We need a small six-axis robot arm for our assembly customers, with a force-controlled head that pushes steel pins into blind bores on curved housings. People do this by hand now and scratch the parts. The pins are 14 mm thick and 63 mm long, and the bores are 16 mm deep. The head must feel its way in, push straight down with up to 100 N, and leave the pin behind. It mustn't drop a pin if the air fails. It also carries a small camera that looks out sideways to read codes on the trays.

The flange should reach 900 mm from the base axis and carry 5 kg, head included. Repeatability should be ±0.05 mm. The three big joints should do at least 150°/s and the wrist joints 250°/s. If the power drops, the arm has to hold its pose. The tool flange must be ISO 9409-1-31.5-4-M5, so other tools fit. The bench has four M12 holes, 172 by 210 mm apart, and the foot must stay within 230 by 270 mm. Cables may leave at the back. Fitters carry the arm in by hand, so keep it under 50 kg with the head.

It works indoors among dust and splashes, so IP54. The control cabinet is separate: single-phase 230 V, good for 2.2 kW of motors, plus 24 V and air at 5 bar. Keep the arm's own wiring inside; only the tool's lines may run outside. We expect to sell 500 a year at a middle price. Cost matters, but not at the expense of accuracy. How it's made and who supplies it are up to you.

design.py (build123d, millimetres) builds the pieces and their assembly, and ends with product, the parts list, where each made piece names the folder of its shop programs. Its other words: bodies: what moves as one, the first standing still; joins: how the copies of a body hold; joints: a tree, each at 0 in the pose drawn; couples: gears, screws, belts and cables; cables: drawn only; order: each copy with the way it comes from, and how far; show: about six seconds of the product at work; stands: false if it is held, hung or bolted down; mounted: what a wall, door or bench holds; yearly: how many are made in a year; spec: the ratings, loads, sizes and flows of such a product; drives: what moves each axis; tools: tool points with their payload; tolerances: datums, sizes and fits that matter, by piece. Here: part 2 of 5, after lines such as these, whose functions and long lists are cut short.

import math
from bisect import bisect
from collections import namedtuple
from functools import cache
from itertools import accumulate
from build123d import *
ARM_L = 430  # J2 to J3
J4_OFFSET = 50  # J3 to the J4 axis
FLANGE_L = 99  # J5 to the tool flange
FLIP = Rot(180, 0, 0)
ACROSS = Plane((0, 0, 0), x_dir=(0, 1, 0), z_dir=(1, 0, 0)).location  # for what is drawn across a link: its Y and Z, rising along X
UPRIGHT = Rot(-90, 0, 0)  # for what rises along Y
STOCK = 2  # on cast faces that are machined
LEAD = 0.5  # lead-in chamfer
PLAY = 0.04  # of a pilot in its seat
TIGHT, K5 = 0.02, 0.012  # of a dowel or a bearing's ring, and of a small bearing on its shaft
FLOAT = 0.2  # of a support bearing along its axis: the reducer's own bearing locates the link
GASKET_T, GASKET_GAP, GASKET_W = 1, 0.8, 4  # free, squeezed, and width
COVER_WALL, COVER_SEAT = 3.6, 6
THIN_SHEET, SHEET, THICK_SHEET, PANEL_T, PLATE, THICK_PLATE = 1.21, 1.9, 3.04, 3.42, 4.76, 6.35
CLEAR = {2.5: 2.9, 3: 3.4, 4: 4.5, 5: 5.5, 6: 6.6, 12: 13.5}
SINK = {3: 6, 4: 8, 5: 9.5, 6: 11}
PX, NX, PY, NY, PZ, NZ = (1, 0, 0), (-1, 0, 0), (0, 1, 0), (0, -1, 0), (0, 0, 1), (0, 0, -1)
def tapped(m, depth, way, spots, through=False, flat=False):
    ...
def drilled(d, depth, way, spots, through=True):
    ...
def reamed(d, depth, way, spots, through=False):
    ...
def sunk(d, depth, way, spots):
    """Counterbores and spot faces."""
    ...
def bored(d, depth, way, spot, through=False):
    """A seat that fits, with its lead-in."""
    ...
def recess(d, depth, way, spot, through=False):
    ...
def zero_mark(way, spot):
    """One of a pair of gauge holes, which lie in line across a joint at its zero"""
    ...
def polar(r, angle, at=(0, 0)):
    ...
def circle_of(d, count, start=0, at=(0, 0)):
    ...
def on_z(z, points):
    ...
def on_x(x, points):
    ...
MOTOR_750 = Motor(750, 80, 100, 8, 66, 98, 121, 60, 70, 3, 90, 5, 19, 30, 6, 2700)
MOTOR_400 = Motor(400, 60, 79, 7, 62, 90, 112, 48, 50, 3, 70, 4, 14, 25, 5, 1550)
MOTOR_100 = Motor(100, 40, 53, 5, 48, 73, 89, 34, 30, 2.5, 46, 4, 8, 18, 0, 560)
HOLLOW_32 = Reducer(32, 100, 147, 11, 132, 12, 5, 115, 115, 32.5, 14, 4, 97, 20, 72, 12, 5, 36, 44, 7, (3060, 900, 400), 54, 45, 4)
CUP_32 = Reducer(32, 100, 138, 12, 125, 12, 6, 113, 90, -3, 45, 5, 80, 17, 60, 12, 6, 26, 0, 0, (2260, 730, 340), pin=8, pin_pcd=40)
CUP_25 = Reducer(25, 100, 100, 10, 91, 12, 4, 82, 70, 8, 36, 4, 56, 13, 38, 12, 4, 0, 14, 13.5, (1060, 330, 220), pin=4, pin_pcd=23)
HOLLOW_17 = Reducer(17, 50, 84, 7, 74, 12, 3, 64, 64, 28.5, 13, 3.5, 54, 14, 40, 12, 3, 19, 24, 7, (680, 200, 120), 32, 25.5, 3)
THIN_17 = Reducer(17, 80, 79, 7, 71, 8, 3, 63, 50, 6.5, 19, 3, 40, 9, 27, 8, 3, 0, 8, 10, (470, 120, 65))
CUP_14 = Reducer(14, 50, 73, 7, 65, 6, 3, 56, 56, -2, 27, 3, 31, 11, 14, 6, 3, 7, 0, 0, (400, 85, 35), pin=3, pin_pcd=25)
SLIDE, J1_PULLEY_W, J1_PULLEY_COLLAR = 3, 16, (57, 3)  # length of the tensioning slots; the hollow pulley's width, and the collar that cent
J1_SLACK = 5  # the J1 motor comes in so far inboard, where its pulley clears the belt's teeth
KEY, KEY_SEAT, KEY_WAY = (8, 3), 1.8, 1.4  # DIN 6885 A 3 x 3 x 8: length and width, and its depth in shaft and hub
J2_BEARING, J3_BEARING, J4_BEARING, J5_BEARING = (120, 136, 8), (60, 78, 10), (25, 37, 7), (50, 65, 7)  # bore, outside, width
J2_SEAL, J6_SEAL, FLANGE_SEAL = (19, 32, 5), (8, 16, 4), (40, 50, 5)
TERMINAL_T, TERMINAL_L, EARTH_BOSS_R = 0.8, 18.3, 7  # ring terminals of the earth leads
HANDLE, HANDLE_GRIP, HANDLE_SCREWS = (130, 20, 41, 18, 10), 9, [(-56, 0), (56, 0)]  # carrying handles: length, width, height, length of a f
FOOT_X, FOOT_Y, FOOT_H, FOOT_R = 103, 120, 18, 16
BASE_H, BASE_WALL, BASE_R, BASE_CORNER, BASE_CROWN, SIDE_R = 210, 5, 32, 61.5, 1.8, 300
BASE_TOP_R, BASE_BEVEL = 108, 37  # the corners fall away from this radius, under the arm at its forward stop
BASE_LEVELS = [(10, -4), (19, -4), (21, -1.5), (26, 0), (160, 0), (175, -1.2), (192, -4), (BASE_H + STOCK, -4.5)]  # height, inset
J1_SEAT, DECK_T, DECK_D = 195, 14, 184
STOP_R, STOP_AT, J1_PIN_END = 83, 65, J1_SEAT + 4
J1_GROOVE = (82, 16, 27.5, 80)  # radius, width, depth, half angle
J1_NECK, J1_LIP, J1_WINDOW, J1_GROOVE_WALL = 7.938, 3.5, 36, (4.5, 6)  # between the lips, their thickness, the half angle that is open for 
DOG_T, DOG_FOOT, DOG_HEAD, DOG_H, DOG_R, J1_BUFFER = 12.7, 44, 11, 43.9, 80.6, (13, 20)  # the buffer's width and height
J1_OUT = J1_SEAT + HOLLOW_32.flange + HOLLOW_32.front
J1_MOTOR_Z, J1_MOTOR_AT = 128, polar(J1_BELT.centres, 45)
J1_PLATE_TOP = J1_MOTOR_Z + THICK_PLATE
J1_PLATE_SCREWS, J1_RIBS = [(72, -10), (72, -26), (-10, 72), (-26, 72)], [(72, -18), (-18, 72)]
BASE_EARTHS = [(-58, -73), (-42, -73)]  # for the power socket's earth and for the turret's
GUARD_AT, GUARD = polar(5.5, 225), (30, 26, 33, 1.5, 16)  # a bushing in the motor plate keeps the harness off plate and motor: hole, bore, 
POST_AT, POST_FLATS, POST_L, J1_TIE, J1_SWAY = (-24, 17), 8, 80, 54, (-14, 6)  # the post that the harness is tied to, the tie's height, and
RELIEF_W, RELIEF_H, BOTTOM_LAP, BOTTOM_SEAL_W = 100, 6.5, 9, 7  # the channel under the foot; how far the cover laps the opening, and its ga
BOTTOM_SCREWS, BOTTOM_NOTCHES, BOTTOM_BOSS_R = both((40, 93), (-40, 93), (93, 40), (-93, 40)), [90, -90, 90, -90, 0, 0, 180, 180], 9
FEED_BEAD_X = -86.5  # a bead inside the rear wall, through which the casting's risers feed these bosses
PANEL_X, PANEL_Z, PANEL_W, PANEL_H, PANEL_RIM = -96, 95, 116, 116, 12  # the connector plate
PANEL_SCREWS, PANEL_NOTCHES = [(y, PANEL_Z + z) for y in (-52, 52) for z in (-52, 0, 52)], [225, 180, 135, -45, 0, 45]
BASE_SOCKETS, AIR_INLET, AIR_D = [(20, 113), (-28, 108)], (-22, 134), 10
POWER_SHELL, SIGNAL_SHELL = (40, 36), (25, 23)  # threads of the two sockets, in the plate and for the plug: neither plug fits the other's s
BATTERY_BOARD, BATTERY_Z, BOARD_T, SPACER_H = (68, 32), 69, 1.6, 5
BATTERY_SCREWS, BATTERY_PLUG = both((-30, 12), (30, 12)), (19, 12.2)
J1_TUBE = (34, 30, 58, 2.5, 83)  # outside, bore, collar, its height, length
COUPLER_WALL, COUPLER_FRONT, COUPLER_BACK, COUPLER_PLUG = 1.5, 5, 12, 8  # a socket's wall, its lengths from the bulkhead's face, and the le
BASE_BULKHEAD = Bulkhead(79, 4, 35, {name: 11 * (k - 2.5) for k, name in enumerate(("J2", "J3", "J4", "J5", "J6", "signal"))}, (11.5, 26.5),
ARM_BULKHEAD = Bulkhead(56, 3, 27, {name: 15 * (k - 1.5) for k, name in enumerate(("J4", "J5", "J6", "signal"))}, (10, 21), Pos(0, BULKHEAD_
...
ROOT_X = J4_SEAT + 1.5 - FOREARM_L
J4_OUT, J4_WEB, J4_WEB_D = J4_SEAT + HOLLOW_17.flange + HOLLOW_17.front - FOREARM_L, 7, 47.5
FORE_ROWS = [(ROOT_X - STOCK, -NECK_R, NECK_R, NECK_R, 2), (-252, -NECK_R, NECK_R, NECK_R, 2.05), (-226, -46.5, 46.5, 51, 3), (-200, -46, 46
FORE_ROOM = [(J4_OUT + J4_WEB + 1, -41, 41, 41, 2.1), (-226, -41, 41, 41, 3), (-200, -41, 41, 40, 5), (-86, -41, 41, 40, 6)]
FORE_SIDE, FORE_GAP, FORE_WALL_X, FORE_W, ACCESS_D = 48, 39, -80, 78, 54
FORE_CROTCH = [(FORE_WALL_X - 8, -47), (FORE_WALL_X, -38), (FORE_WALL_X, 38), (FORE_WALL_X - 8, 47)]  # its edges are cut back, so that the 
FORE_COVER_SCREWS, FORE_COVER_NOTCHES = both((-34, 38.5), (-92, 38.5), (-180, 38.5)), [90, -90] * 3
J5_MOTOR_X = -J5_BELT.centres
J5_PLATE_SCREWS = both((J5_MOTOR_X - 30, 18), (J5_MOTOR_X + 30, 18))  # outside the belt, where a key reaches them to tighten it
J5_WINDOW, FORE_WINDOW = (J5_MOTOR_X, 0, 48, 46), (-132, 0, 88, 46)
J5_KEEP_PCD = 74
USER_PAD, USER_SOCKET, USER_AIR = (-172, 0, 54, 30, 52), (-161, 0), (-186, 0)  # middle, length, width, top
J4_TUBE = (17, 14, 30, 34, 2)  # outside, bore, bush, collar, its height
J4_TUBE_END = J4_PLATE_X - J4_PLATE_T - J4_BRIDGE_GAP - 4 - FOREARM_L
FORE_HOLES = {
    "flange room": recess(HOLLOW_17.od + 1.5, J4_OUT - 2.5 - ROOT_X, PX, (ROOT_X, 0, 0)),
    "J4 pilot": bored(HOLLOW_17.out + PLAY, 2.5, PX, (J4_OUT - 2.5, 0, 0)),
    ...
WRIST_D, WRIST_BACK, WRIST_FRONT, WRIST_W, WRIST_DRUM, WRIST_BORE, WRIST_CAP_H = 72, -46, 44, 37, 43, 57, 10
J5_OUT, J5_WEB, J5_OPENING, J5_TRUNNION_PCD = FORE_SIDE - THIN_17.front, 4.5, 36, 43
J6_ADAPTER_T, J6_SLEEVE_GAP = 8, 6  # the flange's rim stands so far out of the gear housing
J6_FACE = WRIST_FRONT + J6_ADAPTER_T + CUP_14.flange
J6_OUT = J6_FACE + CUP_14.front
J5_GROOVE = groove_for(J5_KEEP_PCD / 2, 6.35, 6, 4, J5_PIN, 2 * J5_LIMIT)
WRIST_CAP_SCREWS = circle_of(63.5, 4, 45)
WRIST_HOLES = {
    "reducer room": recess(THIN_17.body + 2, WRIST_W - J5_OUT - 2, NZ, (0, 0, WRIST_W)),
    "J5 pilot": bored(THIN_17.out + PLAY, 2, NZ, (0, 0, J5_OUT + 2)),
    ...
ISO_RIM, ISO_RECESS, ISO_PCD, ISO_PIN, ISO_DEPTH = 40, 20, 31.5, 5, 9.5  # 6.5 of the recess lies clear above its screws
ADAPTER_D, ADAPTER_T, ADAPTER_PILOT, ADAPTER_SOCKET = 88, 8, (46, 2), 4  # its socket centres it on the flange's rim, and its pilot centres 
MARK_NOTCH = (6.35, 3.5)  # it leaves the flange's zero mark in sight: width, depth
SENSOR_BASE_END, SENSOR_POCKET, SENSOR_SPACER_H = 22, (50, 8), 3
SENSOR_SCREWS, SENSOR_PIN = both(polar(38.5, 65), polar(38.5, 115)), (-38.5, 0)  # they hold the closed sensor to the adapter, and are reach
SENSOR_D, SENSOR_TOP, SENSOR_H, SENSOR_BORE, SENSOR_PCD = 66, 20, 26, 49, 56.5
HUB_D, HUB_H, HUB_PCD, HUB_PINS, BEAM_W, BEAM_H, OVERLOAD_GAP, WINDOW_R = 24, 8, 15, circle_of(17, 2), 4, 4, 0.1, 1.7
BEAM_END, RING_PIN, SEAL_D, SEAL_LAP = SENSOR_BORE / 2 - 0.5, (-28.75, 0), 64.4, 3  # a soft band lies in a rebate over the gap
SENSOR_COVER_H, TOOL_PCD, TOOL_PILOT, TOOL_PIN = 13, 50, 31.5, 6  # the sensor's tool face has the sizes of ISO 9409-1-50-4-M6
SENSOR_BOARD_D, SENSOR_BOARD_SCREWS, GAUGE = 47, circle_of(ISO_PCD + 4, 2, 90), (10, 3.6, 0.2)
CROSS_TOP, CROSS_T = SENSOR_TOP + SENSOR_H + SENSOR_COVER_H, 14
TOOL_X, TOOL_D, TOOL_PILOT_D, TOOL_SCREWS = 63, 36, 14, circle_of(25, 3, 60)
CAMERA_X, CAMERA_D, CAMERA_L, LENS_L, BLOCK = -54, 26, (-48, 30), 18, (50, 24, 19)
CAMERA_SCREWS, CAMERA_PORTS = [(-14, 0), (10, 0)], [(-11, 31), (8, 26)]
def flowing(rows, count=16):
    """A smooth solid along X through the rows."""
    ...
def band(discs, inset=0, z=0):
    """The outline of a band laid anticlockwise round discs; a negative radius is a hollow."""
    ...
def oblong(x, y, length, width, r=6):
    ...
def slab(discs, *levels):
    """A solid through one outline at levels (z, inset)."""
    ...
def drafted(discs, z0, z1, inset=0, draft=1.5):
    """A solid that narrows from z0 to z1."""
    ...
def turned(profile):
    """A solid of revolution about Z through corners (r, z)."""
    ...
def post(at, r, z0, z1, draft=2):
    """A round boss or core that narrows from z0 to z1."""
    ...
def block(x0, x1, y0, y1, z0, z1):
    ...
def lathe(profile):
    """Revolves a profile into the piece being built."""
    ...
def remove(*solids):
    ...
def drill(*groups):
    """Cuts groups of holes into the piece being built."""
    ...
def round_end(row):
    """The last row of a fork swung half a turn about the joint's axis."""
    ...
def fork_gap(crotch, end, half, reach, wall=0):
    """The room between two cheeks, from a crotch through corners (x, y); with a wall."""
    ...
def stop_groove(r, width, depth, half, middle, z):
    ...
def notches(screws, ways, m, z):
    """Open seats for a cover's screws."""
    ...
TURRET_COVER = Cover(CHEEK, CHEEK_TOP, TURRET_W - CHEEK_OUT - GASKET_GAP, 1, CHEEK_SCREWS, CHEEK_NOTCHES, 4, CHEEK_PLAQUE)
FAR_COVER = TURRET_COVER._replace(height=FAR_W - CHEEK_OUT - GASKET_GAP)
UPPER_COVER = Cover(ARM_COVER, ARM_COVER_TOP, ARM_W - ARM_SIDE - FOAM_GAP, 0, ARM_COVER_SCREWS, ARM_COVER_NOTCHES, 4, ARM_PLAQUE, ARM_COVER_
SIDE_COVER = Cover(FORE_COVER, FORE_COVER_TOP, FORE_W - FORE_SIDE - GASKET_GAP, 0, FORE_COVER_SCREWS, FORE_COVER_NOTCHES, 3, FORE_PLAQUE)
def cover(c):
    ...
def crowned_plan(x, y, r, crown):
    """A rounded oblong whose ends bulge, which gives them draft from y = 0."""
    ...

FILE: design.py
BASE_PLAN = crowned_plan(BASE_CORNER, BASE_CORNER, BASE_R, BASE_CROWN)
PANEL_OPENING = oblong(0, PANEL_Z, PANEL_W - 2 * PANEL_RIM, PANEL_H - 2 * PANEL_RIM)
BOTTOM_PLAN = oblong(0, 0, *[2 * (BASE_CORNER + BASE_R - BASE_WALL + BOTTOM_LAP)] * 2, BASE_R - BASE_WALL + BOTTOM_LAP)


def panel_pad(*levels):
    return ACROSS * Pos(0, PANEL_Z) * Rot(0, 0, 90) * slab(crowned_plan(PANEL_H / 2 - 8, PANEL_W / 2 - 8, 8, 1), *levels)


@cache
def base_skin():
    with BuildPart() as skin:
        add(slab(crowned_plan(FOOT_X - FOOT_R - 2, FOOT_Y - FOOT_R, FOOT_R, 3), (-STOCK, 0), (FOOT_H + 2, 0)))
        with BuildSketch(Plane.YZ):  # the foot's top falls toward its edges
            Polygon((-FOOT_Y - 1, -STOCK - 1), (FOOT_Y + 1, -STOCK - 1), (FOOT_Y + 1, FOOT_H - 1), (0, FOOT_H + 1.5), (-FOOT_Y - 1, FOOT_H - 1), align=None)
        extrude(amount=FOOT_X + 5, both=True, mode=Mode.INTERSECT)
        add(slab(BASE_PLAN, *BASE_LEVELS))
        low, high = (polar(run, -BASE_BEVEL, (BASE_TOP_R, BASE_H)) for run in (40, -10))
        remove(turned([low, (low[0], high[1]), high]))
        add(panel_pad((PANEL_X, 0), (PANEL_X + 10, -3)))
    return skin.part


@cache
def base_core(prints=25):
    deck, (r, slot, deep, half), (side, floor) = J1_SEAT - DECK_T, J1_GROOVE, J1_GROOVE_WALL
    with BuildPart() as core:
        add(slab(BASE_PLAN, (-STOCK - prints, BASE_WALL), (deck, BASE_WALL)))
        remove(ACROSS * slab(oblong(0, PANEL_Z, PANEL_W + 4, PANEL_H + 4, 8), (PANEL_X - 5, 0), (PANEL_X + 12, 0)))
        for x, y in J1_RIBS:  # ribs that carry the motor plate
            remove(slab([(x, y, 14), (x + 25 * (x > y), y + 25 * (y > x), 14)], (J1_PLATE_TOP - STOCK, 0), (deck + 1, 0)))
        remove(slab([(*p, EARTH_BOSS_R) for p in (*BASE_EARTHS[::-1], *(polar(20, -90, q) for q in BASE_EARTHS))], (J1_PLATE_TOP - STOCK, 0), (J1_PLATE_TOP + 12, 0)))
        remove(*(post(p, BOTTOM_BOSS_R, RELIEF_H - STOCK, FOOT_H + 1, 0) for p in BOTTOM_SCREWS))
        remove(*(seat * post(p, 9, -3, -HANDLE_WALL) for seat in BASE_HANDLES for p in HANDLE_SCREWS))
        remove(block(-FOOT_X, FEED_BEAD_X, -FOOT_Y, FOOT_Y, RELIEF_H - STOCK, FOOT_H + 1))
        remove(stop_groove(r, slot + 2 * side, deep + floor, half + 3, STOP_AT, J1_SEAT - deep - floor))
        add(post((0, 0), HOLLOW_32.body / 2 - STOCK, deck - 1, BASE_H, 0))
        add(post((0, 0), DECK_D / 2 - STOCK, J1_SEAT + STOCK, BASE_H + STOCK + prints, 0))
        add(panel_pad((PANEL_X - prints, 0), (PANEL_X, 0)))  # the core's face leaves the pad flat
        add(ACROSS * slab(PANEL_OPENING, (PANEL_X - 1, 0), (PANEL_X + 20, 0)))
    return core.part


def make_base():
    r, slot, deep, half = J1_GROOVE
    with BuildPart() as base:
        add(base_skin())
        remove(base_core())
        split(bisect_by=Plane.XY)
        split(bisect_by=Plane.XY.offset(BASE_H), keep=Keep.BOTTOM)
        remove(slab(BOTTOM_PLAN, (-1, -0.5), (RELIEF_H, -0.5)), block(-RELIEF_W / 2, RELIEF_W / 2, -FOOT_Y - 1, FOOT_Y + 1, -1, RELIEF_H))
        drill(*BASE_HOLES.values())
        for cut in ((slot, deep - J1_LIP, half), (J1_NECK, deep, half), (slot, deep, J1_WINDOW)):
            remove(stop_groove(r, *cut, STOP_AT, J1_SEAT - deep))
    return base.part


def above_saddle():
    """The room over the lid's seat and the bumpers' seats."""
    lid = LID * block(LID_X[0] - 1, LID_X[1] + 1, -CHEEK_IN - 10, CHEEK_IN + 10, 0, 200)
    return [lid, *(seat * block(-16, 16, -CHEEK_IN - 10, CHEEK_IN + 10, 0, 60) for seat in J2_SEATS)]


def cheek_pocket():
    """The hollow of a cheek under its cover, with the bosses of the cover's screws."""
    pocket = drafted(CHEEK, CHEEK_OUT + STOCK + 1, CHEEK_IN + CHEEK_FLOOR, CHEEK_RIM, 2)
    return pocket.cut(*(post(p, 7.5, CHEEK_IN, CHEEK_OUT + 5) for p in CHEEK_SCREWS + CHEEK_WEBS))


@cache
def turret_skin():
    with BuildPart() as skin:
        skirt = [(0, -STOCK), (SKIRT_R, -STOCK), (SKIRT_R, 4), (SKIRT_R - 4, 7.5), (SKIRT_R - 14, 12), (SKIRT_R - 24, 19), (0, 19)]
        add(Pos(0, TURRET_Y) * UPRIGHT * turned(skirt))
        saddle = [(-65, 220, 7), (62, 220, 7), (62, 250, 7), (-63, 290, 7)]
        add(slab(saddle, (-CHEEK_IN - STOCK, 1.4), (0, 0), (CHEEK_IN + 1, 1.4)))
        remove(*above_saddle())
        add(block(-200, 200, 0, 500, -CHEEK_IN - STOCK, CHEEK_IN + 1), mode=Mode.INTERSECT)
        add(slab(CHEEK, (CHEEK_IN, 0), (CHEEK_OUT + STOCK, 0.7)))
        pin_boss = drafted([(STOP_PIN_AT[0], y, 13) for y in (TURRET_Y, TURRET_Y + 22)], CHEEK_IN, CHEEK_OUT - 1.5, 0, 2)
        remove(cheek_pocket().cut(post(J2_AT, HEAD_R - 2, CHEEK_IN, CHEEK_OUT + 5), pin_boss))
        add(post(J2_AT, J2_HUB_R + STOCK + 0.5, CHEEK_OUT, J2_OUT + J2_HUB_T + STOCK, 5))
    return skin.part


@cache
def turret_core(prints=20):
    back, front, half = TROUGH
    with BuildPart() as core:
        add(UPRIGHT * slab(oblong((back + front) / 2, 0, front - back, 2 * half, 22), (J1_FLOOR + 1, 0), (300, 0)))
        remove(UPRIGHT * post((0, 0), J1_FLOOR_D / 2 - 0.5, J1_FLOOR, J1_FLOOR + STOCK, 0))
        room, step = HOLLOW_32.body / 2 - STOCK, J1_OUT - 3 - STOCK
        add(UPRIGHT * Rot(0, 0, 45) * turned([(0, TURRET_Y - prints), (room, TURRET_Y - prints), (room, step), (25, step), (25, J1_FLOOR + 5), (0, J1_FLOOR + 5)]))
        add(slab(oblong(*CABLE_WINDOW), (-CHEEK_IN - prints, 0), (-half + 12, 0)))
        add(post(J2_AT, HEAD_R - 9, CHEEK_IN - 1, J2_OUT - 3, 3))
    return core.part


def make_turret():
    with BuildPart() as turret:
        add(turret_skin())
        remove(turret_core())
        split(bisect_by=Plane.XY.offset(-CHEEK_IN))
        split(bisect_by=Plane.XY.offset(J2_OUT + J2_HUB_T), keep=Keep.BOTTOM)
        remove(block(-200, 200, 0, 500, CHEEK_OUT, 200) - post(J2_AT, J2_HUB_R, 0, 300, 0))
        remove(block(-200, 200, 0, TURRET_Y, -200, 200))
        remove(UPRIGHT * post((0, 0), J1_FLOOR_D / 2, J1_FLOOR, J1_FLOOR + 4, 0))
        drill(*TURRET_HOLES.values())
    return turret.part


@cache
def cheek_casting():
    with BuildPart() as cheek:
        add(slab(CHEEK, (CHEEK_IN - STOCK, 0), (CHEEK_OUT + STOCK, 0.7)))
        pads = [drafted(oblong(*pad, 8), CHEEK_IN, CHEEK_IN + 11, 0, 2) for pad in CHEEK_PADS]
        remove(cheek_pocket().cut(post(J2_AT, HEAD_R - 1, CHEEK_IN, CHEEK_IN + 13), post(CHEEK_EARTH[:2], EARTH_BOSS_R + 0.5, CHEEK_IN, STOCK - CHEEK_EARTH[2]), *pads))
        remove(post(J2_AT, J2_BEARING[0] / 2 + 1, CHEEK_OUT + 5, CHEEK_IN - 5), drafted(oblong(*CHEEK_WINDOW), CHEEK_IN + 12, CHEEK_IN - 5, -0.5, 2))
    return cheek.part.mirror(Plane.XY)


def make_turret_cheek():
    """The far cheek, which carries the J2 support bearing and the harness"""
    with BuildPart() as cheek:
        add(cheek_casting())
        add(block(-200, 200, 0, 500, -CHEEK_OUT, -CHEEK_IN), mode=Mode.INTERSECT)
        drill(*CHEEK_HOLES.values())
    return cheek.part


def make_near_turret_cover():
    return cover(TURRET_COVER)


def make_far_turret_cover():
    with BuildPart() as shell:
        add(cover(FAR_COVER).mirror(Plane.XY))
    return shell.part


@cache
def arm_skin():
    spigot, wide = J2_RACE + J2_BEARING[2] + STOCK, BARREL_W + STOCK
    with BuildPart() as skin:
        add(flowing(ARM_ROWS, 22))
        add(round_end(ARM_ROWS[-1]))
        add(block(0, 600, -100, 100, -ARM_SIDE - STOCK, ARM_SIDE + STOCK), mode=Mode.INTERSECT)
        lathe([(0, -spigot), (65, -spigot), (66, -wide), (HEAD_R - 0.3, -wide), (HEAD_R + 1, 0), (HEAD_R - 0.3, wide), (0, wide)])
        add([ARM_HANDLE * Rot(90, 0, 0) * slab(oblong(x, STOCK - 8, 22, 16, 3), (-12, 0.3), (0, 0), (12, 0.3)) for x, _ in HANDLE_SCREWS])  # the handle's bosses
    return skin.part


@cache
def arm_core(prints=20):
    bore, mouth, out = BARREL_BORE / 2 - STOCK, CUP_32.od / 2 - STOCK, ARM_SIDE + STOCK + prints
    with BuildPart() as core:
        add(flowing(ARM_ROOM, 14))
        remove(post((0, 0), HEAD_R + 1, 0, BARREL_W, 0), fork_gap(ARM_CROTCH, ARM_L, ARM_GAP, 80, CROTCH_WALL))
        remove(*(seat * block(*J3_SEAT_RIB) for seat in J3_SEATS))
        remove(*(post(p[:2], 6.5, side * 49, side * 60, 0) for side in (1, -1) for p in ARM_HOLES["far cover screws"].spots[2:]))
        lathe([(0, -out), (bore - 1, -out), (bore, -BARREL_W + 8), (HEAD_R - 6, -BARREL_W + 9), (HEAD_R - 5.5, -4), (bore, 0), (bore, J2_MOTOR_Z + STOCK),
               (mouth, J2_MOTOR_Z + STOCK), (mouth - 1.5, out), (0, out)])
        add(J3_LINE * drafted(oblong(*J3_WINDOW, 8), 45, out, -0.6))
        add(J3_LINE * drafted(oblong(*ARM_WINDOW, 12), -45, -out))
    return core.part


@cache
def arm_gap_core(prints=20):
    with BuildPart() as core:
        add(fork_gap(ARM_CROTCH, ARM_L + 80, ARM_GAP, 80))
        add(post(J3_AT, CUP_25.body / 2 - STOCK, 40, ARM_SIDE + STOCK + prints))
        add(post(J3_AT, J3_BEARING[1] / 2 - 2 * STOCK, -40, -ARM_SIDE - STOCK - prints))
    return core.part


def make_upper_arm():
    race, spigot = -J2_RACE, -J2_RACE - J2_BEARING[2]
    with BuildPart() as arm:
        add(arm_skin())
        remove(arm_core())
        remove(arm_gap_core())
        remove(block(100, 600, -100, 100, ARM_SIDE, 100), block(100, 600, -100, 100, -100, -ARM_SIDE), post((0, 0), 90, BARREL_W, 100, 0))
        r = (J2_BEARING[0] + TIGHT) / 2
        remove(turned([(90, -BARREL_W), (J2_SHOULDER / 2, -BARREL_W), (J2_SHOULDER / 2, race), (r, race), (r, spigot + LEAD), (r - LEAD, spigot), (0, spigot), (0, -100), (90, -100)]))
        drill(*ARM_HOLES.values())
    return arm.part


def make_arm_cover():
    return cover(UPPER_COVER)


@cache
def elbow_skin():
    wide = ELBOW_W + STOCK
    with BuildPart() as skin:
        lathe([(0, -wide), (DRUM_R - 0.6, -wide), (DRUM_R + 0.6, 0), (DRUM_R - 0.6, wide), (0, wide)])
        split(bisect_by=Plane.YZ.offset(ELBOW_BACK - STOCK + 0.5))
        add(flowing(ELBOW_ROWS))
    return skin.part


@cache
def elbow_core(prints=20):
    inner, cup = DRUM_R - ELBOW_WALL + 1, CUP_25.body / 2 + 1.5
    with BuildPart() as core:
        add(flowing(ELBOW_ROOM))
        add(post((0, 0), inner, -ELBOW_W + 10, J3_OUT - 4, 0) & block(-30, 100, -100, 100, -100, 100))
        remove(post((0, 0), cup + 6, J3_OUT - 3, 60, 0), post((0, 0), inner + 2, -ELBOW_W + 10, -60, 0))
        remove(turned([(0, J3_OUT - J3_WEB - STOCK), (22.5, J3_OUT - J3_WEB - STOCK), (23.5, J3_OUT - J3_WEB + 0.5), (34, J3_OUT - 2), (0, J3_OUT - 2)]))
        remove(*(ACROSS * post(p, 6.5, ELBOW_BACK - STOCK, ELBOW_BACK + 12, 0) for p in CAP_SCREWS))
        remove(*(block(*rib, -ELBOW_W, ELBOW_W) for rib in ELBOW_RIBS))
        remove(*(ACROSS * slab(oblong(y + math.copysign(8, y), z, h + 16, w, 4), (J4_PLATE_X - STOCK, 0), (J4_PLATE_X + 13, 0)) for y, z, h, w in J4_SHELVES))
        add(ACROSS * post((J4_OFFSET, 0), HOLLOW_17.body / 2 - STOCK, 130, J4_SEAT + STOCK + prints, 0))
        add(post((0, 0), J3_OPENING / 2 - STOCK, -30, -ELBOW_W - STOCK - prints))
    return core.part


def elbow_cup():
    return post((0, 0), CUP_25.body / 2 - 0.5, ELBOW_W + 5, J3_OUT + 3 + STOCK)


J4_PLATE_ROOM = oblong(24, -5, 114, 54, 7)


def make_elbow_housing():
    with BuildPart() as elbow:
        add(elbow_skin())
        remove(elbow_core(), elbow_cup())
        add(block(ELBOW_BACK, J4_SEAT, -100, 150, -ELBOW_W, ELBOW_W), mode=Mode.INTERSECT)
        remove(ACROSS * slab(J4_PLATE_ROOM, (ELBOW_BACK - 1, 0), (J4_PLATE_X, 0)))
        drill(*ELBOW_HOLES.values())
    return elbow.part


CAP_HOLES = drilled(CLEAR[4], COVER_SEAT, NX, on_x(ELBOW_BACK - GASKET_GAP, CAP_SCREWS))


def cap_skin():
    return flowing(CAP_ROWS, 10)


def cap_core(prints=15):
    _, y0, y1, half, _ = CAP_ROOM[-1]
    with BuildPart() as core:
        add(flowing(CAP_ROOM, 10))
        add(ACROSS * drafted(oblong((y0 + y1) / 2, 0, y1 - y0 - 24, 2 * half - 24, 20), CAP_ROOM[-1][0] - 0.5, ELBOW_BACK + prints, 0, 3))
        remove(*(ACROSS * post(p, 8.3, -90, ELBOW_BACK + prints) for p in CAP_SCREWS))
    return core.part


def make_elbow_cap():
    with BuildPart() as cap:
        add(cap_skin())
        remove(cap_core())
        split(bisect_by=Plane.YZ.offset(ELBOW_BACK - GASKET_GAP), keep=Keep.BOTTOM)
        remove(*(ACROSS * n for n in notches(CAP_SCREWS, CAP_NOTCHES, 4, ELBOW_BACK - GASKET_GAP - COVER_SEAT - 40)))
        drill(CAP_HOLES)
    return cap.part


@cache
def forearm_skin():
    with BuildPart() as skin:
        add(flowing(FORE_ROWS, 20))
        add(round_end(FORE_ROWS[-1]))
        add(block(-300, 100, -100, 100, -FORE_SIDE - STOCK, FORE_SIDE + STOCK), mode=Mode.INTERSECT)
        add(UPRIGHT * slab(oblong(*USER_PAD[:4], 13), (40, -2.5), (USER_PAD[4] + STOCK, 0)))
    return skin.part


@cache
def forearm_core(prints=20):
    out, web = FORE_SIDE + STOCK + prints, J4_OUT + J4_WEB
    with BuildPart() as core:
        add(flowing(FORE_ROOM, 10))
        remove(fork_gap(FORE_CROTCH, 0, FORE_GAP, 66, CROTCH_WALL))
        remove(*(post(p, 6, side * 36, side * 50, 0) for side in (1, -1) for p in FORE_COVER_SCREWS[2:]))
        remove(ACROSS * post((0, 0), J4_WEB_D / 2 - 0.5, web, web + STOCK, 0))
        add(ACROSS * post((0, 0), J4_TUBE[2] / 2 - STOCK, J4_OUT - 10, web + 5, 0))
        add(ACROSS * post((0, 0), HOLLOW_17.od / 2 - 1.5, ROOT_X - STOCK - prints, J4_OUT - 2.5 - STOCK, 0))
        add(drafted(oblong(*J5_WINDOW), 35, out, -0.5))
        add(drafted(oblong(*FORE_WINDOW), -35, -out))
        add(ACROSS * post((0, 0), ACCESS_D / 2, FORE_WALL_X - 12, FORE_WALL_X + 5, 0))
        add(fork_gap(FORE_CROTCH, 66, FORE_GAP, 66))
        add(post((0, 0), THIN_17.body / 2 - STOCK, 30, out))
        add(post((0, 0), J5_BEARING[1] / 2 - 2 * STOCK, -30, -out))
    return core.part


def make_forearm():
    with BuildPart() as forearm:
        add(forearm_skin())
        remove(forearm_core())
        add(block(ROOT_X, 100, -100, USER_PAD[4], -FORE_SIDE, FORE_SIDE), mode=Mode.INTERSECT)
        remove(ACROSS * post((0, 0), J4_WEB_D / 2, J4_OUT + J4_WEB, J4_OUT + J4_WEB + 4, 0))
        drill(*FORE_HOLES.values())
    return forearm.part


def make_forearm_cover():
    return cover(SIDE_COVER)


@cache
def wrist_skin():
    wide = WRIST_W + STOCK
    with BuildPart() as skin:
        lathe([(0, -wide), (WRIST_DRUM - 0.5, -wide), (WRIST_DRUM + 0.4, 0), (WRIST_DRUM - 0.5, wide), (0, wide)])
        add(ACROSS * post((0, 0), WRIST_D / 2, WRIST_BACK - STOCK, WRIST_FRONT + STOCK, 0))
    return skin.part


@cache
def wrist_core(prints=20):
    with BuildPart() as core:
        add(ACROSS * post((0, 0), WRIST_BORE / 2, WRIST_BACK - STOCK - prints, WRIST_FRONT + STOCK + prints, 0))
        add(post((0, 0), WRIST_DRUM - 6, 9 - WRIST_W, WRIST_W, 0))
        remove(block(-34, 34, -50, 50, J5_OUT - J5_WEB - 2.5, 50), post((0, 0), WRIST_DRUM, J5_OUT - J5_WEB - 2.5, 50, 0) - ACROSS * post((0, 0), WRIST_BORE / 2, -50, 50, 0))
        add(post((0, 0), J5_OPENING / 2 - STOCK, 0, -WRIST_W - STOCK - prints))
    return core.part


def wrist_cup():
    return post((0, 0), THIN_17.body / 2 - 1, WRIST_W + 5, J5_OUT + 2 + STOCK)


def make_wrist_body():
    with BuildPart() as wrist:
        add(wrist_skin())
        remove(wrist_core(), wrist_cup())
        add(block(WRIST_BACK, WRIST_FRONT, -100, 100, -WRIST_W, WRIST_W), mode=Mode.INTERSECT)
        remove(stop_groove(*J5_GROOVE[:4], 0, -WRIST_W))
        drill(*WRIST_HOLES.values())
    return wrist.part


# ================================================================ turned pieces: profiles run from the inside at the top, over the outside, down and back
def stepped(outside, inside, lead=LEAD):
    """A profile from (diameter, from z, to z) steps, top to bottom, with its outer corners chamfered."""
    corners = [(d / 2, z) for d, *zs in outside for z in zs] + [(d / 2, z) for d, *zs in inside[::-1] for z in zs[::-1]]
    profile = []
    for before, here, after in zip(corners[-1:] + corners, corners, corners[1:] + corners[:1]):
        a, b = Vector(before) - Vector(here), Vector(after) - Vector(here)
        if here[0] and a.cross(b).Z > 0 and min(a.length, b.length) >= 2 * lead:
            profile += [tuple(round(v, 4) for v in Vector(here) + w.normalized() * lead)[:2] for w in (a, b)]
        else:
            profile.append(here)
    return profile


def turned_piece(profile, holes=None):
    with BuildPart() as piece:
        lathe(profile)
        drill(*(holes or {}).values())
    return piece.part


J1_TUBE_PROFILE = stepped([(J1_TUBE[2], J1_TUBE[3], 0), (J1_TUBE[0], 0, -J1_TUBE[4])], [(J1_TUBE[1], J1_TUBE[3], -J1_TUBE[4])])
J2_ADAPTER_TOP = J2_ADAPTER_T - CUP_32.back - 0.3

J2_ADAPTER_PROFILE = stepped([(CUP_32.back_d - PLAY, J2_ADAPTER_TOP, J2_ADAPTER_T), (CUP_32.od, J2_ADAPTER_T, 0)],
                             [(26, J2_ADAPTER_TOP, 3.5 + J2_SEAL[2]), (J2_SEAL[1], 3.5 + J2_SEAL[2], 3.5), (MOTOR_750.pilot + PLAY, 3.5, 0)])
J2_ADAPTER_HOLES = {"through screws": drilled(CLEAR[6], J2_ADAPTER_T, PZ, on_z(0, circle_of(CUP_32.pcd, 12, 15))),
                    "motor screws": tapped(5, 7.3, PZ, on_z(0, circle_of(MOTOR_750.pcd, 4, 45)), flat=True)}  # their floors carry the O-ring and shut the grease in
J6_ADAPTER_TOP, J6_MOTOR_GRIP = J6_ADAPTER_T - CUP_14.back - 0.3, 5
J6_ADAPTER_PROFILE = stepped([(CUP_14.back_d - PLAY, J6_ADAPTER_TOP, J6_ADAPTER_T), (CUP_14.od, J6_ADAPTER_T, 0), (WRIST_BORE + 2 - PLAY, 0, -2.2)],
                             [(11, J6_ADAPTER_TOP, 3 + J6_SEAL[2]), (J6_SEAL[1], 3 + J6_SEAL[2], 3), (MOTOR_100.pilot + PLAY, 3, 0), (MOTOR_100.corners + 1, 0, -2.2)], 0.3)
J6_MOTOR_SCREWS = circle_of(MOTOR_100.pcd, 2, -45)
J6_ADAPTER_HOLES = {"head seats": sunk(7.6, J6_ADAPTER_TOP - J6_MOTOR_GRIP, NZ, on_z(J6_ADAPTER_TOP, J6_MOTOR_SCREWS)), "motor screws": drilled(CLEAR[4], J6_MOTOR_GRIP, NZ, on_z(J6_MOTOR_GRIP, J6_MOTOR_SCREWS)),
                    "through screws": drilled(CLEAR[3], J6_ADAPTER_T, NZ, on_z(J6_ADAPTER_T, circle_of(CUP_14.pcd, 6)))}
SLEEVE_L, SLEEVE_GRIP = FLANGE_L - J6_SLEEVE_GAP - J6_FACE, 19
J6_HOUSING_PROFILE = stepped([(CUP_14.od, SLEEVE_L, 0)], [(FLANGE_SEAL[1], SLEEVE_L, SLEEVE_L - FLANGE_SEAL[2]), (44, SLEEVE_L - FLANGE_SEAL[2], 25), (CUP_14.body + PLAY, 25, 0)], 0.3)
J6_HOUSING_HOLES = {"head seats": sunk(SINK[3], SLEEVE_L - SLEEVE_GRIP, NZ, on_z(SLEEVE_L, circle_of(CUP_14.pcd, 6))), "screws": drilled(CLEAR[3], SLEEVE_GRIP, NZ, on_z(SLEEVE_GRIP, circle_of(CUP_14.pcd, 6))),
                    "J6 zero": zero_mark(PY, (0, -CUP_14.od / 2, SLEEVE_L - 4))}
FLANGE_T = FLANGE_L - J6_OUT
FLANGE_PROFILE = stepped([(CUP_14.bore - PLAY, FLANGE_T + 3, FLANGE_T), (ISO_RIM, FLANGE_T, 0)], [(0, FLANGE_T + 3, ISO_DEPTH), (ISO_RECESS, ISO_DEPTH, 0)])
FLANGE_HOLES = {"output screws": drilled(CLEAR[3], FLANGE_T - ISO_DEPTH, PZ, on_z(ISO_DEPTH, circle_of(CUP_14.out_pcd, 6))), "tool screws": tapped(5, FLANGE_T, PZ, on_z(0, circle_of(ISO_PCD, 4, 45)), True),
                "tool pin": reamed(ISO_PIN + TIGHT / 2, FLANGE_T, PZ, [(ISO_PCD / 2, 0, 0)], True), "J6 zero": zero_mark(NY, (0, ISO_RIM / 2, 3)),
                "output pins": reamed(CUP_14.pin - TIGHT, 4, NZ, on_z(FLANGE_T, circle_of(CUP_14.pin_pcd, 2, 90)))}


def trunnion(bearing, opening, pcd, count, start, reach):
    """Profile and holes of a hollow pin that stands reach out from its link. Its pilot is loose, so that it finds the middle of the bearing's seat before it is screwed tight."""
    top = reach + 2
    profile = stepped([(bearing[0] + 4, top, reach), (bearing[0] + TIGHT, reach, 0), (opening - FLOAT, 0, -TRUNNION_PILOT)], [(opening - 8, top, -TRUNNION_PILOT)])
    return profile, {"screws": drilled(CLEAR[3], top, NZ, on_z(top, circle_of(pcd, count, start)))}


TRUNNION_PILOT, J3_REACH, J5_REACH = 2.5, ARM_SIDE - ELBOW_W - FLOAT, FORE_SIDE - WRIST_W - FLOAT
J3_TRUNNION = trunnion(J3_BEARING, J3_OPENING, J3_TRUNNION_PCD, 6, 0, J3_REACH)
J5_TRUNNION = trunnion(J5_BEARING, J5_OPENING, J5_TRUNNION_PCD, 4, 45, J5_REACH)
J4_HUB_D, J4_HUB_WEB, J4_HUB_L, J4_HUB_PILOT, J4_SOCKET_D = 40, 6, 20, 3, 31.5  # depths count from the reducer's input end
J4_HUB_PROFILE = stepped([(J4_HUB_D, J4_HUB_PILOT, -J4_HUB_L)], [(HOLLOW_17.end_d + PLAY, J4_HUB_PILOT, 0), (HOLLOW_17.bore, 0, -J4_HUB_WEB), (J4_SOCKET_D, -J4_HUB_WEB, -J4_HUB_L)], 0.3)
J4_HUB_HOLES = {"screws": drilled(CLEAR[3], J4_HUB_WEB, NZ, on_z(0, circle_of(HOLLOW_17.end_pcd, 6)))}
J4_HUB_TAPS = [tapped(4, (J4_HUB_D - J4_SOCKET_D) / 2, way, [(-way[0] * J4_HUB_D / 2, -way[1] * J4_HUB_D / 2, 5 - J4_HUB_L)], True) for way in (PX, NY)]
J4_COLLAR, J4_SPIGOT_L, J4_SHOULDER = (34, J4_INPUT - J4_HUB_L, J4_INPUT - J4_HUB_L - 2), 10, J4_PLATE_X + 2 * FLOAT  # the bearing stands on the shoulder and floats in its seat
J4_PULLEY_BORE, J4_SHAFT_END = J4_BEARING[0], J4_PULLEY_X - 9.5
J4_SHAFT_PROFILE = stepped([(J4_SOCKET_D - PLAY, J4_COLLAR[1] + J4_SPIGOT_L, J4_COLLAR[1]), J4_COLLAR, (28, J4_COLLAR[2], J4_SHOULDER), (J4_BEARING[0] + K5, J4_SHOULDER, J4_PLATE_X - J4_PLATE_T),
                            (J4_PULLEY_BORE - PLAY, J4_PULLEY_X + 0.5, J4_SHAFT_END)], [(HOLLOW_17.bore, J4_COLLAR[1] + J4_SPIGOT_L, J4_SHAFT_END)], 0.3)
J4_KEY_SEATS = [Pos((d - PLAY) / 2 - KEY_SEAT, 0, z) * Rot(0, 90, 0) for d, z in ((J4_SOCKET_D, J4_COLLAR[1] + J4_SPIGOT_L / 2), (J4_PULLEY_BORE, J4_PULLEY_X - KEY[0] / 2))]  # keys drive hub and pulley; the set screws only keep them in place
J4_HUB_KEYWAY = (J4_SOCKET_D / 2 + KEY_WAY, -J4_HUB_L, J4_SPIGOT_L - J4_HUB_L)  # its radius, and z from and to
J4_BUSH_L, J4_BUSH_SEAT, J4_GROMMET = 14, 10, (15.5, 12, 2)  # the grommet: its hole, its bore, and the wall that it sits in
J4_BUSH_PROFILE = stepped([(J4_TUBE[2], J4_BUSH_L, J4_TUBE[4]), (J4_TUBE[3], J4_TUBE[4], 0)],
                          [(J4_GROMMET[0], J4_BUSH_L, J4_BUSH_L - J4_GROMMET[2]), (J4_TUBE[0] - 2 * PLAY, J4_BUSH_L - J4_GROMMET[2], 0)])
J4_TUBE_L, J4_JOURNAL = J4_OUT + J4_BUSH_SEAT - J4_TUBE_END, (16, 4.3)  # the tube's rear end turns in the bridge, which also keeps it in its bush
J4_TUBE_PROFILE = stepped([(J4_TUBE[0], J4_TUBE_L, J4_JOURNAL[1]), (J4_JOURNAL[0], J4_JOURNAL[1], 0)], [(J4_TUBE[1], J4_TUBE_L, 0)], 0.3)
WRIST_CAP_PROFILE = [(0, WRIST_CAP_H), (WRIST_D / 2 - 7, WRIST_CAP_H), (WRIST_D / 2, WRIST_CAP_H - 2), (WRIST_D / 2, 0), (WRIST_BORE / 2 - 1, 0), (WRIST_BORE / 2 - 1, WRIST_CAP_H - 4), (0, WRIST_CAP_H - 4)]
WRIST_CAP_HOLES = {"head seats": sunk(SINK[3], WRIST_CAP_H - COVER_SEAT, NZ, on_z(WRIST_CAP_H, WRIST_CAP_SCREWS)), "screws": drilled(CLEAR[3], COVER_SEAT, NZ, on_z(COVER_SEAT, WRIST_CAP_SCREWS))}
ADAPTER_GRIP, ADAPTER_END, SENSOR_GRIP = 4.5, 0.2 - ADAPTER_T - ADAPTER_PILOT[1], 9.5
ADAPTER_PROFILE = stepped([(ADAPTER_D, ADAPTER_SOCKET, -ADAPTER_T), (ADAPTER_PILOT[0] - PLAY, -ADAPTER_T, ADAPTER_END)], [(ISO_RIM + PLAY, ADAPTER_SOCKET, 0), (0, 0, ADAPTER_END)])
ADAPTER_HOLES = {"head seats": sunk(SINK[5], -ADAPTER_END - ADAPTER_GRIP, PZ, on_z(ADAPTER_END, circle_of(ISO_PCD, 4, 45))), "flange screws": drilled(CLEAR[5], ADAPTER_GRIP, PZ, on_z(-ADAPTER_GRIP, circle_of(ISO_PCD, 4, 45))),
                 "flange pin": reamed(ISO_PIN - TIGHT, -ADAPTER_END, PZ, [(ISO_PCD / 2, 0, ADAPTER_END)], True),
                 "sensor screws": tapped(4, 8, PZ, on_z(-ADAPTER_T, SENSOR_SCREWS)), "sensor pin": reamed(3 - TIGHT, 4, PZ, on_z(-ADAPTER_T, [SENSOR_PIN]))}
POCKET_Z, PILOT_FLOOR, GLAND_AT = SENSOR_POCKET[1] - SENSOR_BASE_END, -ADAPTER_T - ADAPTER_PILOT[1], (ADAPTER_D / 2 - 1.5, 0, -(ADAPTER_T + SENSOR_BASE_END) / 2)
SENSOR_BASE_PROFILE = stepped([(ADAPTER_D, -ADAPTER_T, -SENSOR_BASE_END)],
                              [(ADAPTER_PILOT[0], -ADAPTER_T, PILOT_FLOOR), (0, PILOT_FLOOR, POCKET_Z), (SENSOR_POCKET[0], POCKET_Z, -SENSOR_TOP), (SENSOR_D + PLAY, -SENSOR_TOP, -SENSOR_BASE_END)])
SENSOR_BASE_HOLES = {"head seats": sunk(SINK[4], SENSOR_BASE_END - ADAPTER_T - SENSOR_GRIP, PZ, on_z(-SENSOR_BASE_END, SENSOR_SCREWS)), "screws": drilled(CLEAR[4], SENSOR_GRIP, PZ, on_z(-ADAPTER_T - SENSOR_GRIP, SENSOR_SCREWS)),
                     "adapter pin": reamed(3 + TIGHT / 2, SENSOR_BASE_END - ADAPTER_T, PZ, on_z(-SENSOR_BASE_END, [SENSOR_PIN]), True),
                     "board screws": tapped(2.5, PILOT_FLOOR - POCKET_Z, PZ, on_z(POCKET_Z, SENSOR_BOARD_SCREWS), True),
                     "flexure screws": tapped(3, 7.5, PZ, on_z(-SENSOR_TOP, circle_of(SENSOR_PCD, 8, 22.5))), "ring pin": reamed(3 - TIGHT, 4, PZ, on_z(-SENSOR_TOP, [RING_PIN])),
                     "gland seat": sunk(12, 1.5, NX, [(ADAPTER_D / 2, *GLAND_AT[1:])]), "cable way": sunk(7, 19, NX, [GLAND_AT]), "gland": tapped(8, 8, NX, [GLAND_AT]),
                     "tie screw": tapped(5, 10, NY, [(0, ADAPTER_D / 2, GLAND_AT[2])])}
FLEXURE_GRIP = 19
FLEXURE_PROFILE = stepped([(SENSOR_D, 0, SEAL_LAP - SENSOR_H), (SEAL_D, SEAL_LAP - SENSOR_H, -SENSOR_H)], [(SENSOR_BORE, 0, HUB_H - SENSOR_H), (0, HUB_H - SENSOR_H, -SENSOR_H)], 0.3)
FLEXURE_HOLES = {"head seats": sunk(SINK[3], SENSOR_H - FLEXURE_GRIP, PZ, on_z(-SENSOR_H, circle_of(SENSOR_PCD, 8, 22.5))), "ring screws": drilled(CLEAR[3], FLEXURE_GRIP, PZ, on_z(-FLEXURE_GRIP, circle_of(SENSOR_PCD, 8, 22.5))),
                 "hub screws": tapped(4, HUB_H, PZ, on_z(-SENSOR_H, circle_of(HUB_PCD, 4, 45)), True), "hub pins": reamed(4 + TIGHT / 2, HUB_H, PZ, on_z(-SENSOR_H, HUB_PINS), True),
                 "ring pin": reamed(3 + TIGHT / 2, 5, NZ, on_z(0, [RING_PIN]))}
SENSOR_COVER_END, SENSOR_COVER_GRIP = -SENSOR_COVER_H - 5, 9
SENSOR_COVER_PROFILE = stepped([(HUB_D, 0, -OVERLOAD_GAP), (SEAL_D, -OVERLOAD_GAP, -SEAL_LAP), (SENSOR_D, -SEAL_LAP, -SENSOR_COVER_H), (TOOL_PILOT - PLAY, -SENSOR_COVER_H, SENSOR_COVER_END)],
                               [(0, 0, SENSOR_COVER_END)], 0.3)
SENSOR_COVER_HOLES = {"head seats": sunk(SINK[4], -SENSOR_COVER_END - SENSOR_COVER_GRIP, PZ, on_z(SENSOR_COVER_END, circle_of(HUB_PCD, 4, 45))),
                      "hub screws": drilled(CLEAR[4], SENSOR_COVER_GRIP, PZ, on_z(-SENSOR_COVER_GRIP, circle_of(HUB_PCD, 4, 45))),
                      "hub pins": reamed(4 - TIGHT, 7, NZ, on_z(0, HUB_PINS)), "tool pin": reamed(TOOL_PIN - TIGHT, 8, PZ, [(TOOL_PCD / 2, 0, -SENSOR_COVER_H)]),
                      "tool screws": tapped(6, 9, PZ, on_z(-SENSOR_COVER_H, circle_of(TOOL_PCD, 4, 45)))}


def make_j1_guide_tube():
    return turned_piece(J1_TUBE_PROFILE)


def make_j2_motor_adapter():
    return turned_piece(J2_ADAPTER_PROFILE, J2_ADAPTER_HOLES)


def make_j3_trunnion():
    return turned_piece(*J3_TRUNNION)


def make_j4_input_hub():
    reach, *ends = J4_HUB_KEYWAY
    with BuildPart() as hub:
        lathe(J4_HUB_PROFILE)
        remove(block(0, reach, -KEY[1] / 2, KEY[1] / 2, *ends))
        drill(*J4_HUB_HOLES.values(), *J4_HUB_TAPS)
    return hub.part


def make_j4_input_shaft():
    with BuildPart() as shaft:
        lathe(J4_SHAFT_PROFILE)
        with BuildSketch(*J4_KEY_SEATS):
            SlotOverall(*KEY)
        extrude(amount=KEY[1], mode=Mode.SUBTRACT)
    return shaft.part


def make_j4_tube_bush():
    return turned_piece(J4_BUSH_PROFILE)


def make_j4_guide_tube():
    return turned_piece(J4_TUBE_PROFILE)


def make_j5_trunnion():
    return turned_piece(*J5_TRUNNION)


def make_wrist_cap():
    return turned_piece(WRIST_CAP_PROFILE, WRIST_CAP_HOLES)


def make_j6_motor_adapter():
    return turned_piece(J6_ADAPTER_PROFILE, J6_ADAPTER_HOLES)


def make_j6_gear_housing():
    return turned_piece(J6_HOUSING_PROFILE, J6_HOUSING_HOLES)


def make_tool_flange():
    return turned_piece(FLANGE_PROFILE, FLANGE_HOLES)


def make_sensor_adapter():
    wide, deep = MARK_NOTCH
    with BuildPart() as adapter:
        lathe(ADAPTER_PROFILE)
        remove(block(-wide / 2, wide / 2, 0, ADAPTER_D, ADAPTER_SOCKET - deep, ADAPTER_SOCKET))
        drill(*ADAPTER_HOLES.values())
    return adapter.part


def make_sensor_base():
    return turned_piece(SENSOR_BASE_PROFILE, SENSOR_BASE_HOLES)


def flexure_windows():
    with BuildSketch() as windows:
        Circle(BEAM_END)
        Circle(HUB_D / 2, mode=Mode.SUBTRACT)
        Rectangle(SENSOR_D, BEAM_W, mode=Mode.SUBTRACT)
        Rectangle(BEAM_W, SENSOR_D, mode=Mode.SUBTRACT)
        fillet(windows.vertices(), WINDOW_R)
    return windows.sketch


def make_sensor_flexure():
    """A ring, a hub and the four beams that carry the gauges"""
    with BuildPart() as flexure:
        lathe(FLEXURE_PROFILE)
        extrude(Pos(0, 0, -SENSOR_H) * flexure_windows(), HUB_H, dir=PZ, mode=Mode.SUBTRACT)
        remove(turned([(r, z - SENSOR_H) for r, z in ((HUB_D / 2, 0), (BEAM_END, 0), (BEAM_END, HUB_H - BEAM_H), (HUB_D / 2, HUB_H - BEAM_H))]))
        drill(*FLEXURE_HOLES.values())
    return flexure.part


def make_sensor_cover():
    return turned_piece(SENSOR_COVER_PROFILE, SENSOR_COVER_HOLES)


# ================================================================ milled and laser-cut pieces
def slot_at(point, d, turn=0, ahead=SLIDE / 2):
    return [(*polar(run, turn, point), d / 2) for run in (ahead, -SLIDE / 2)]


def flat_piece(plan, thickness, cut=(), slots=(), holes=None):
    """A plate from its outline, round openings (diameter, spots), slots and machined holes."""
    with BuildPart() as plate:
        with BuildSketch():
            add(Face(band(plan)))
            for d, spots in cut:
                with Locations(*spots):
                    Circle(d / 2, mode=Mode.SUBTRACT)
            for slot in slots:
                add(Face(band(slot)), mode=Mode.SUBTRACT)
        extrude(amount=thickness, dir=PZ)
        drill(*(holes or {}).values())
    return plate.part


def motor_screws(m, at=(0, 0)):
    return circle_of(m.pcd, 4 if m.key else 2, 45, at)


J1_CORNERS = motor_screws(MOTOR_750, J1_MOTOR_AT)
J1_PLATE_HOLES = {"motor screws and post": tapped(5, THICK_PLATE, NZ, on_z(THICK_PLATE, [*J1_CORNERS, POST_AT]), True)}
J3_CORNERS = motor_screws(MOTOR_400, (J3_MOTOR_X, 0))
J3_PLATE_HOLES = {"motor screws": tapped(4, PLATE, NZ, on_z(PLATE, J3_CORNERS), True)}
LID_PLAN = oblong(sum(LID_X) / 2, 0, LID_X[1] - LID_X[0], LID_W)
PANEL_PLAN = oblong(0, PANEL_Z, PANEL_W - 1, PANEL_H - 1, 7.5)
PANEL_HOLES = {"air fitting": tapped(AIR_D, PANEL_T, NZ, on_z(PANEL_T, [AIR_INLET]), True),
               "board screws": tapped(3, PANEL_T, NZ, on_z(PANEL_T, [(x, BATTERY_Z + y) for x, y in BATTERY_SCREWS]), True),
               "bulkhead screws": tapped(4, PANEL_T, NZ, on_z(PANEL_T, circle_of(BASE_BULKHEAD.span, 2, 0, (0, BULKHEAD_Z))), True)}
J4_PLATE_PLAN = [(y, z, r - 1) for y, z, r in J4_PLATE_ROOM]
J4_MOTOR_SCREWS = motor_screws(MOTOR_100, J4_MOTOR_AT)  # on one diagonal of the motor
J4_PLATE_SLOTS = [slot_at(J4_MOTOR_AT, MOTOR_100.pilot + 0.2, J4_BELT_TURN), *(slot_at(p, CLEAR[4], J4_BELT_TURN) for p in J4_MOTOR_SCREWS)]
J4_PLATE_HOLES = {"bearing seat": bored(J4_BEARING[1] + PLAY, J4_BEARING[2], NZ, (J4_OFFSET, 0, J4_PLATE_T)), "bearing lip": recess(J4_BEARING[1] - 3.5, J4_PLATE_T - J4_BEARING[2], NZ, (J4_OFFSET, 0, J4_PLATE_T - J4_BEARING[2]), True),
                  "screws": drilled(CLEAR[4], J4_PLATE_T, NZ, on_z(J4_PLATE_T, J4_PLATE_SCREWS)), "dowels": reamed(4 + TIGHT, J4_PLATE_T, NZ, on_z(J4_PLATE_T, J4_PLATE_DOWELS), True)}
CROSS_GRIP = 7.5
TOOL_SPOTS, CAMERA_SPOTS = [(TOOL_X + x, y) for x, y in TOOL_SCREWS], [(CAMERA_X + x, y) for x, y in CAMERA_SCREWS]
CROSS_HOLES = {"sensor seat": bored(TOOL_PILOT, CROSS_T, NZ, (0, 0, CROSS_T), True), "tool seat": reamed(TOOL_PILOT_D, CROSS_T, NZ, [(TOOL_X, 0, CROSS_T)], True),
               "small head seats": sunk(SINK[4], CROSS_T - CROSS_GRIP, NZ, on_z(CROSS_T, TOOL_SPOTS + CAMERA_SPOTS)), "small screws": drilled(CLEAR[4], CROSS_GRIP, NZ, on_z(CROSS_GRIP, TOOL_SPOTS + CAMERA_SPOTS)),
               "sensor pin": reamed(TOOL_PIN + TIGHT / 2, CROSS_T, NZ, [(TOOL_PCD / 2, 0, CROSS_T)], True),
               "sensor screws": drilled(CLEAR[6], CROSS_T, PZ, on_z(0, circle_of(TOOL_PCD, 4, 45))), "sensor head seats": sunk(SINK[6], CROSS_T - CROSS_GRIP, PZ, on_z(0, circle_of(TOOL_PCD, 4, 45)))}
BLOCK_PLAN = oblong(0, 0, *BLOCK[:2], 3)
BLOCK_HOLES = {"screws": drilled(CLEAR[4], BLOCK[2], NZ, on_z(BLOCK[2], CAMERA_SCREWS))}


def make_bottom_cover():
    return flat_piece(BOTTOM_PLAN, SHEET, [(CLEAR[4], BOTTOM_SCREWS)])


def make_connector_plate():
    return flat_piece(PANEL_PLAN, PANEL_T, [(CLEAR[4], PANEL_SCREWS), *((shell[0] + 0.3, [at]) for shell, at in zip((POWER_SHELL, SIGNAL_SHELL), BASE_SOCKETS))], holes=PANEL_HOLES)


def make_j1_motor_plate():
    plan = [(*GUARD_AT, GUARD[0] / 2 + 6.5), (*J1_PLATE_SCREWS[1], 11), (*J1_MOTOR_AT, 42), (*J1_CORNERS[0], 5), (*J1_MOTOR_AT, 42), (*J1_PLATE_SCREWS[3], 11), (*POST_AT, 6)]
    return flat_piece(plan, THICK_PLATE, [(MOTOR_750.pilot + 0.4, [J1_MOTOR_AT]), (GUARD[0], [GUARD_AT])], [slot_at(p, 6, 45, J1_SLACK) for p in J1_PLATE_SCREWS], J1_PLATE_HOLES)


def make_j1_stop_dog():
    foot, head, high = DOG_FOOT / 2 - 2, DOG_HEAD / 2, J1_GROOVE[2] - J1_LIP - 0.5
    side = [(foot, 2, 2), (foot, high - 2, 2), (head + 5, high + 5, -5), (head - 1, DOG_H - 1, 1)]
    return flat_piece(side + [(-x, y, r) for x, y, r in side[::-1]], DOG_T)


def screw_ring(u, outside, bore, thick):
    with BuildPart() as washer:
        with BuildSketch():
            Circle(outside / 2)
            Circle(bore / 2, mode=Mode.SUBTRACT)
            with PolarLocations(u.out_pcd / 2, u.out_count):
                Circle(1.05 * u.out_screw / 2, mode=Mode.SUBTRACT)
        extrude(amount=thick)
    return washer.part


def make_j2_screw_ring():
    return screw_ring(CUP_32, *J2_RING)


def make_j3_screw_ring():
    return screw_ring(CUP_25, *J3_RING)


def make_j3_motor_plate():
    plan = [(*J3_PLATE_SCREWS[1], 8), (*J3_CORNERS[0], 5), (*J3_CORNERS[1], 5), (*J3_PLATE_SCREWS[0], 8), (*J3_CORNERS[2], 5), (*J3_CORNERS[3], 5), (*J3_PLATE_SCREWS[2], 8)]
    return flat_piece(plan, PLATE, [(MOTOR_400.pilot + 0.4, [(J3_MOTOR_X, 0)])], [slot_at(p, 4.8) for p in J3_PLATE_SCREWS], J3_PLATE_HOLES)


def make_j4_motor_plate():
    return flat_piece(J4_PLATE_PLAN, J4_PLATE_T, slots=J4_PLATE_SLOTS, holes=J4_PLATE_HOLES)


def make_j4_tube_bridge():
    screws = J4_PLATE_SCREWS[:2]
    return flat_piece([(J4_OFFSET, 0, 13), *((*p, 5) for p in screws[::-1])], SHEET, [(J4_JOURNAL[0] + 0.3, [(J4_OFFSET, 0)]), (4.2, screws)])


def make_j5_motor_plate():
    at = (J5_MOTOR_X, 0)
    return flat_piece(oblong(*at, 74, 46), THICK_SHEET, [(MOTOR_100.pilot + 0.4, [at]), (CLEAR[4], motor_screws(MOTOR_100, at))], [slot_at(p, CLEAR[3]) for p in J5_PLATE_SCREWS])


def make_turret_lid():
    return flat_piece(LID_PLAN, PLATE, [(4.8, LID_SCREWS)])


def retainer(bearing, pcd, count, m, outside):
    with BuildPart() as ring:
        with BuildSketch():
            Circle(outside / 2)
            Circle(bearing[1] / 2 - 2, mode=Mode.SUBTRACT)
            with PolarLocations(pcd / 2, count):
                Circle(CLEAR[m] / 2, mode=Mode.SUBTRACT)
        extrude(amount=THIN_SHEET)
    return ring.part


def make_j3_bearing_retainer():
    return retainer(J3_BEARING, J3_KEEP_PCD, 4, 4, 99)


def make_j5_bearing_retainer():
    return retainer(J5_BEARING, J5_KEEP_PCD, 3, 3, 80)


CLAMP_END = CLAMP_SPAN / 2 + 4.5


def make_harness_clamp():
    t = THIN_SHEET
    with BuildPart() as clamp:
        with BuildSketch(Plane.XZ) as side:
            half = [(CLAMP_GAP / 2, CLAMP_H), (CLAMP_GAP / 2, 0), (CLAMP_END, 0), (CLAMP_END, t), (CLAMP_GAP / 2 + t, t), (CLAMP_GAP / 2 + t, CLAMP_H + t)]
            Polygon(*half, *[(-x, z) for x, z in half[::-1]], align=None)
            for radius, corners in ((t, (half[0], half[4])), (2 * t, (half[1], half[5]))):
                fillet([v for v in side.vertices() if any(math.dist((abs(v.X), v.Y), c) < 0.01 for c in corners)], radius)
        extrude(amount=CLAMP_W / 2, both=True)
        drill(drilled(CLEAR[3], t, PZ, on_z(0, circle_of(CLAMP_SPAN, 2))))
    return clamp.part


def coupler_at(b, lead, row):
    """Where a coupler sits in its bulkhead, with Z toward the plug."""
    return Pos(b.columns[lead], 0, b.rows[row]) * b.facing


def couplers(b, row):
    return [coupler_at(b, lead, row) for lead in b.columns if row or lead != "signal"]


def socket_size(tongue, play=0.0):
    return [side + 2 * COUPLER_WALL + play for side in tongue]


AIR_UNION = coupler_at(ARM_BULKHEAD, "signal", 0) * Pos(0, 0, -THIN_SHEET) * FLIP
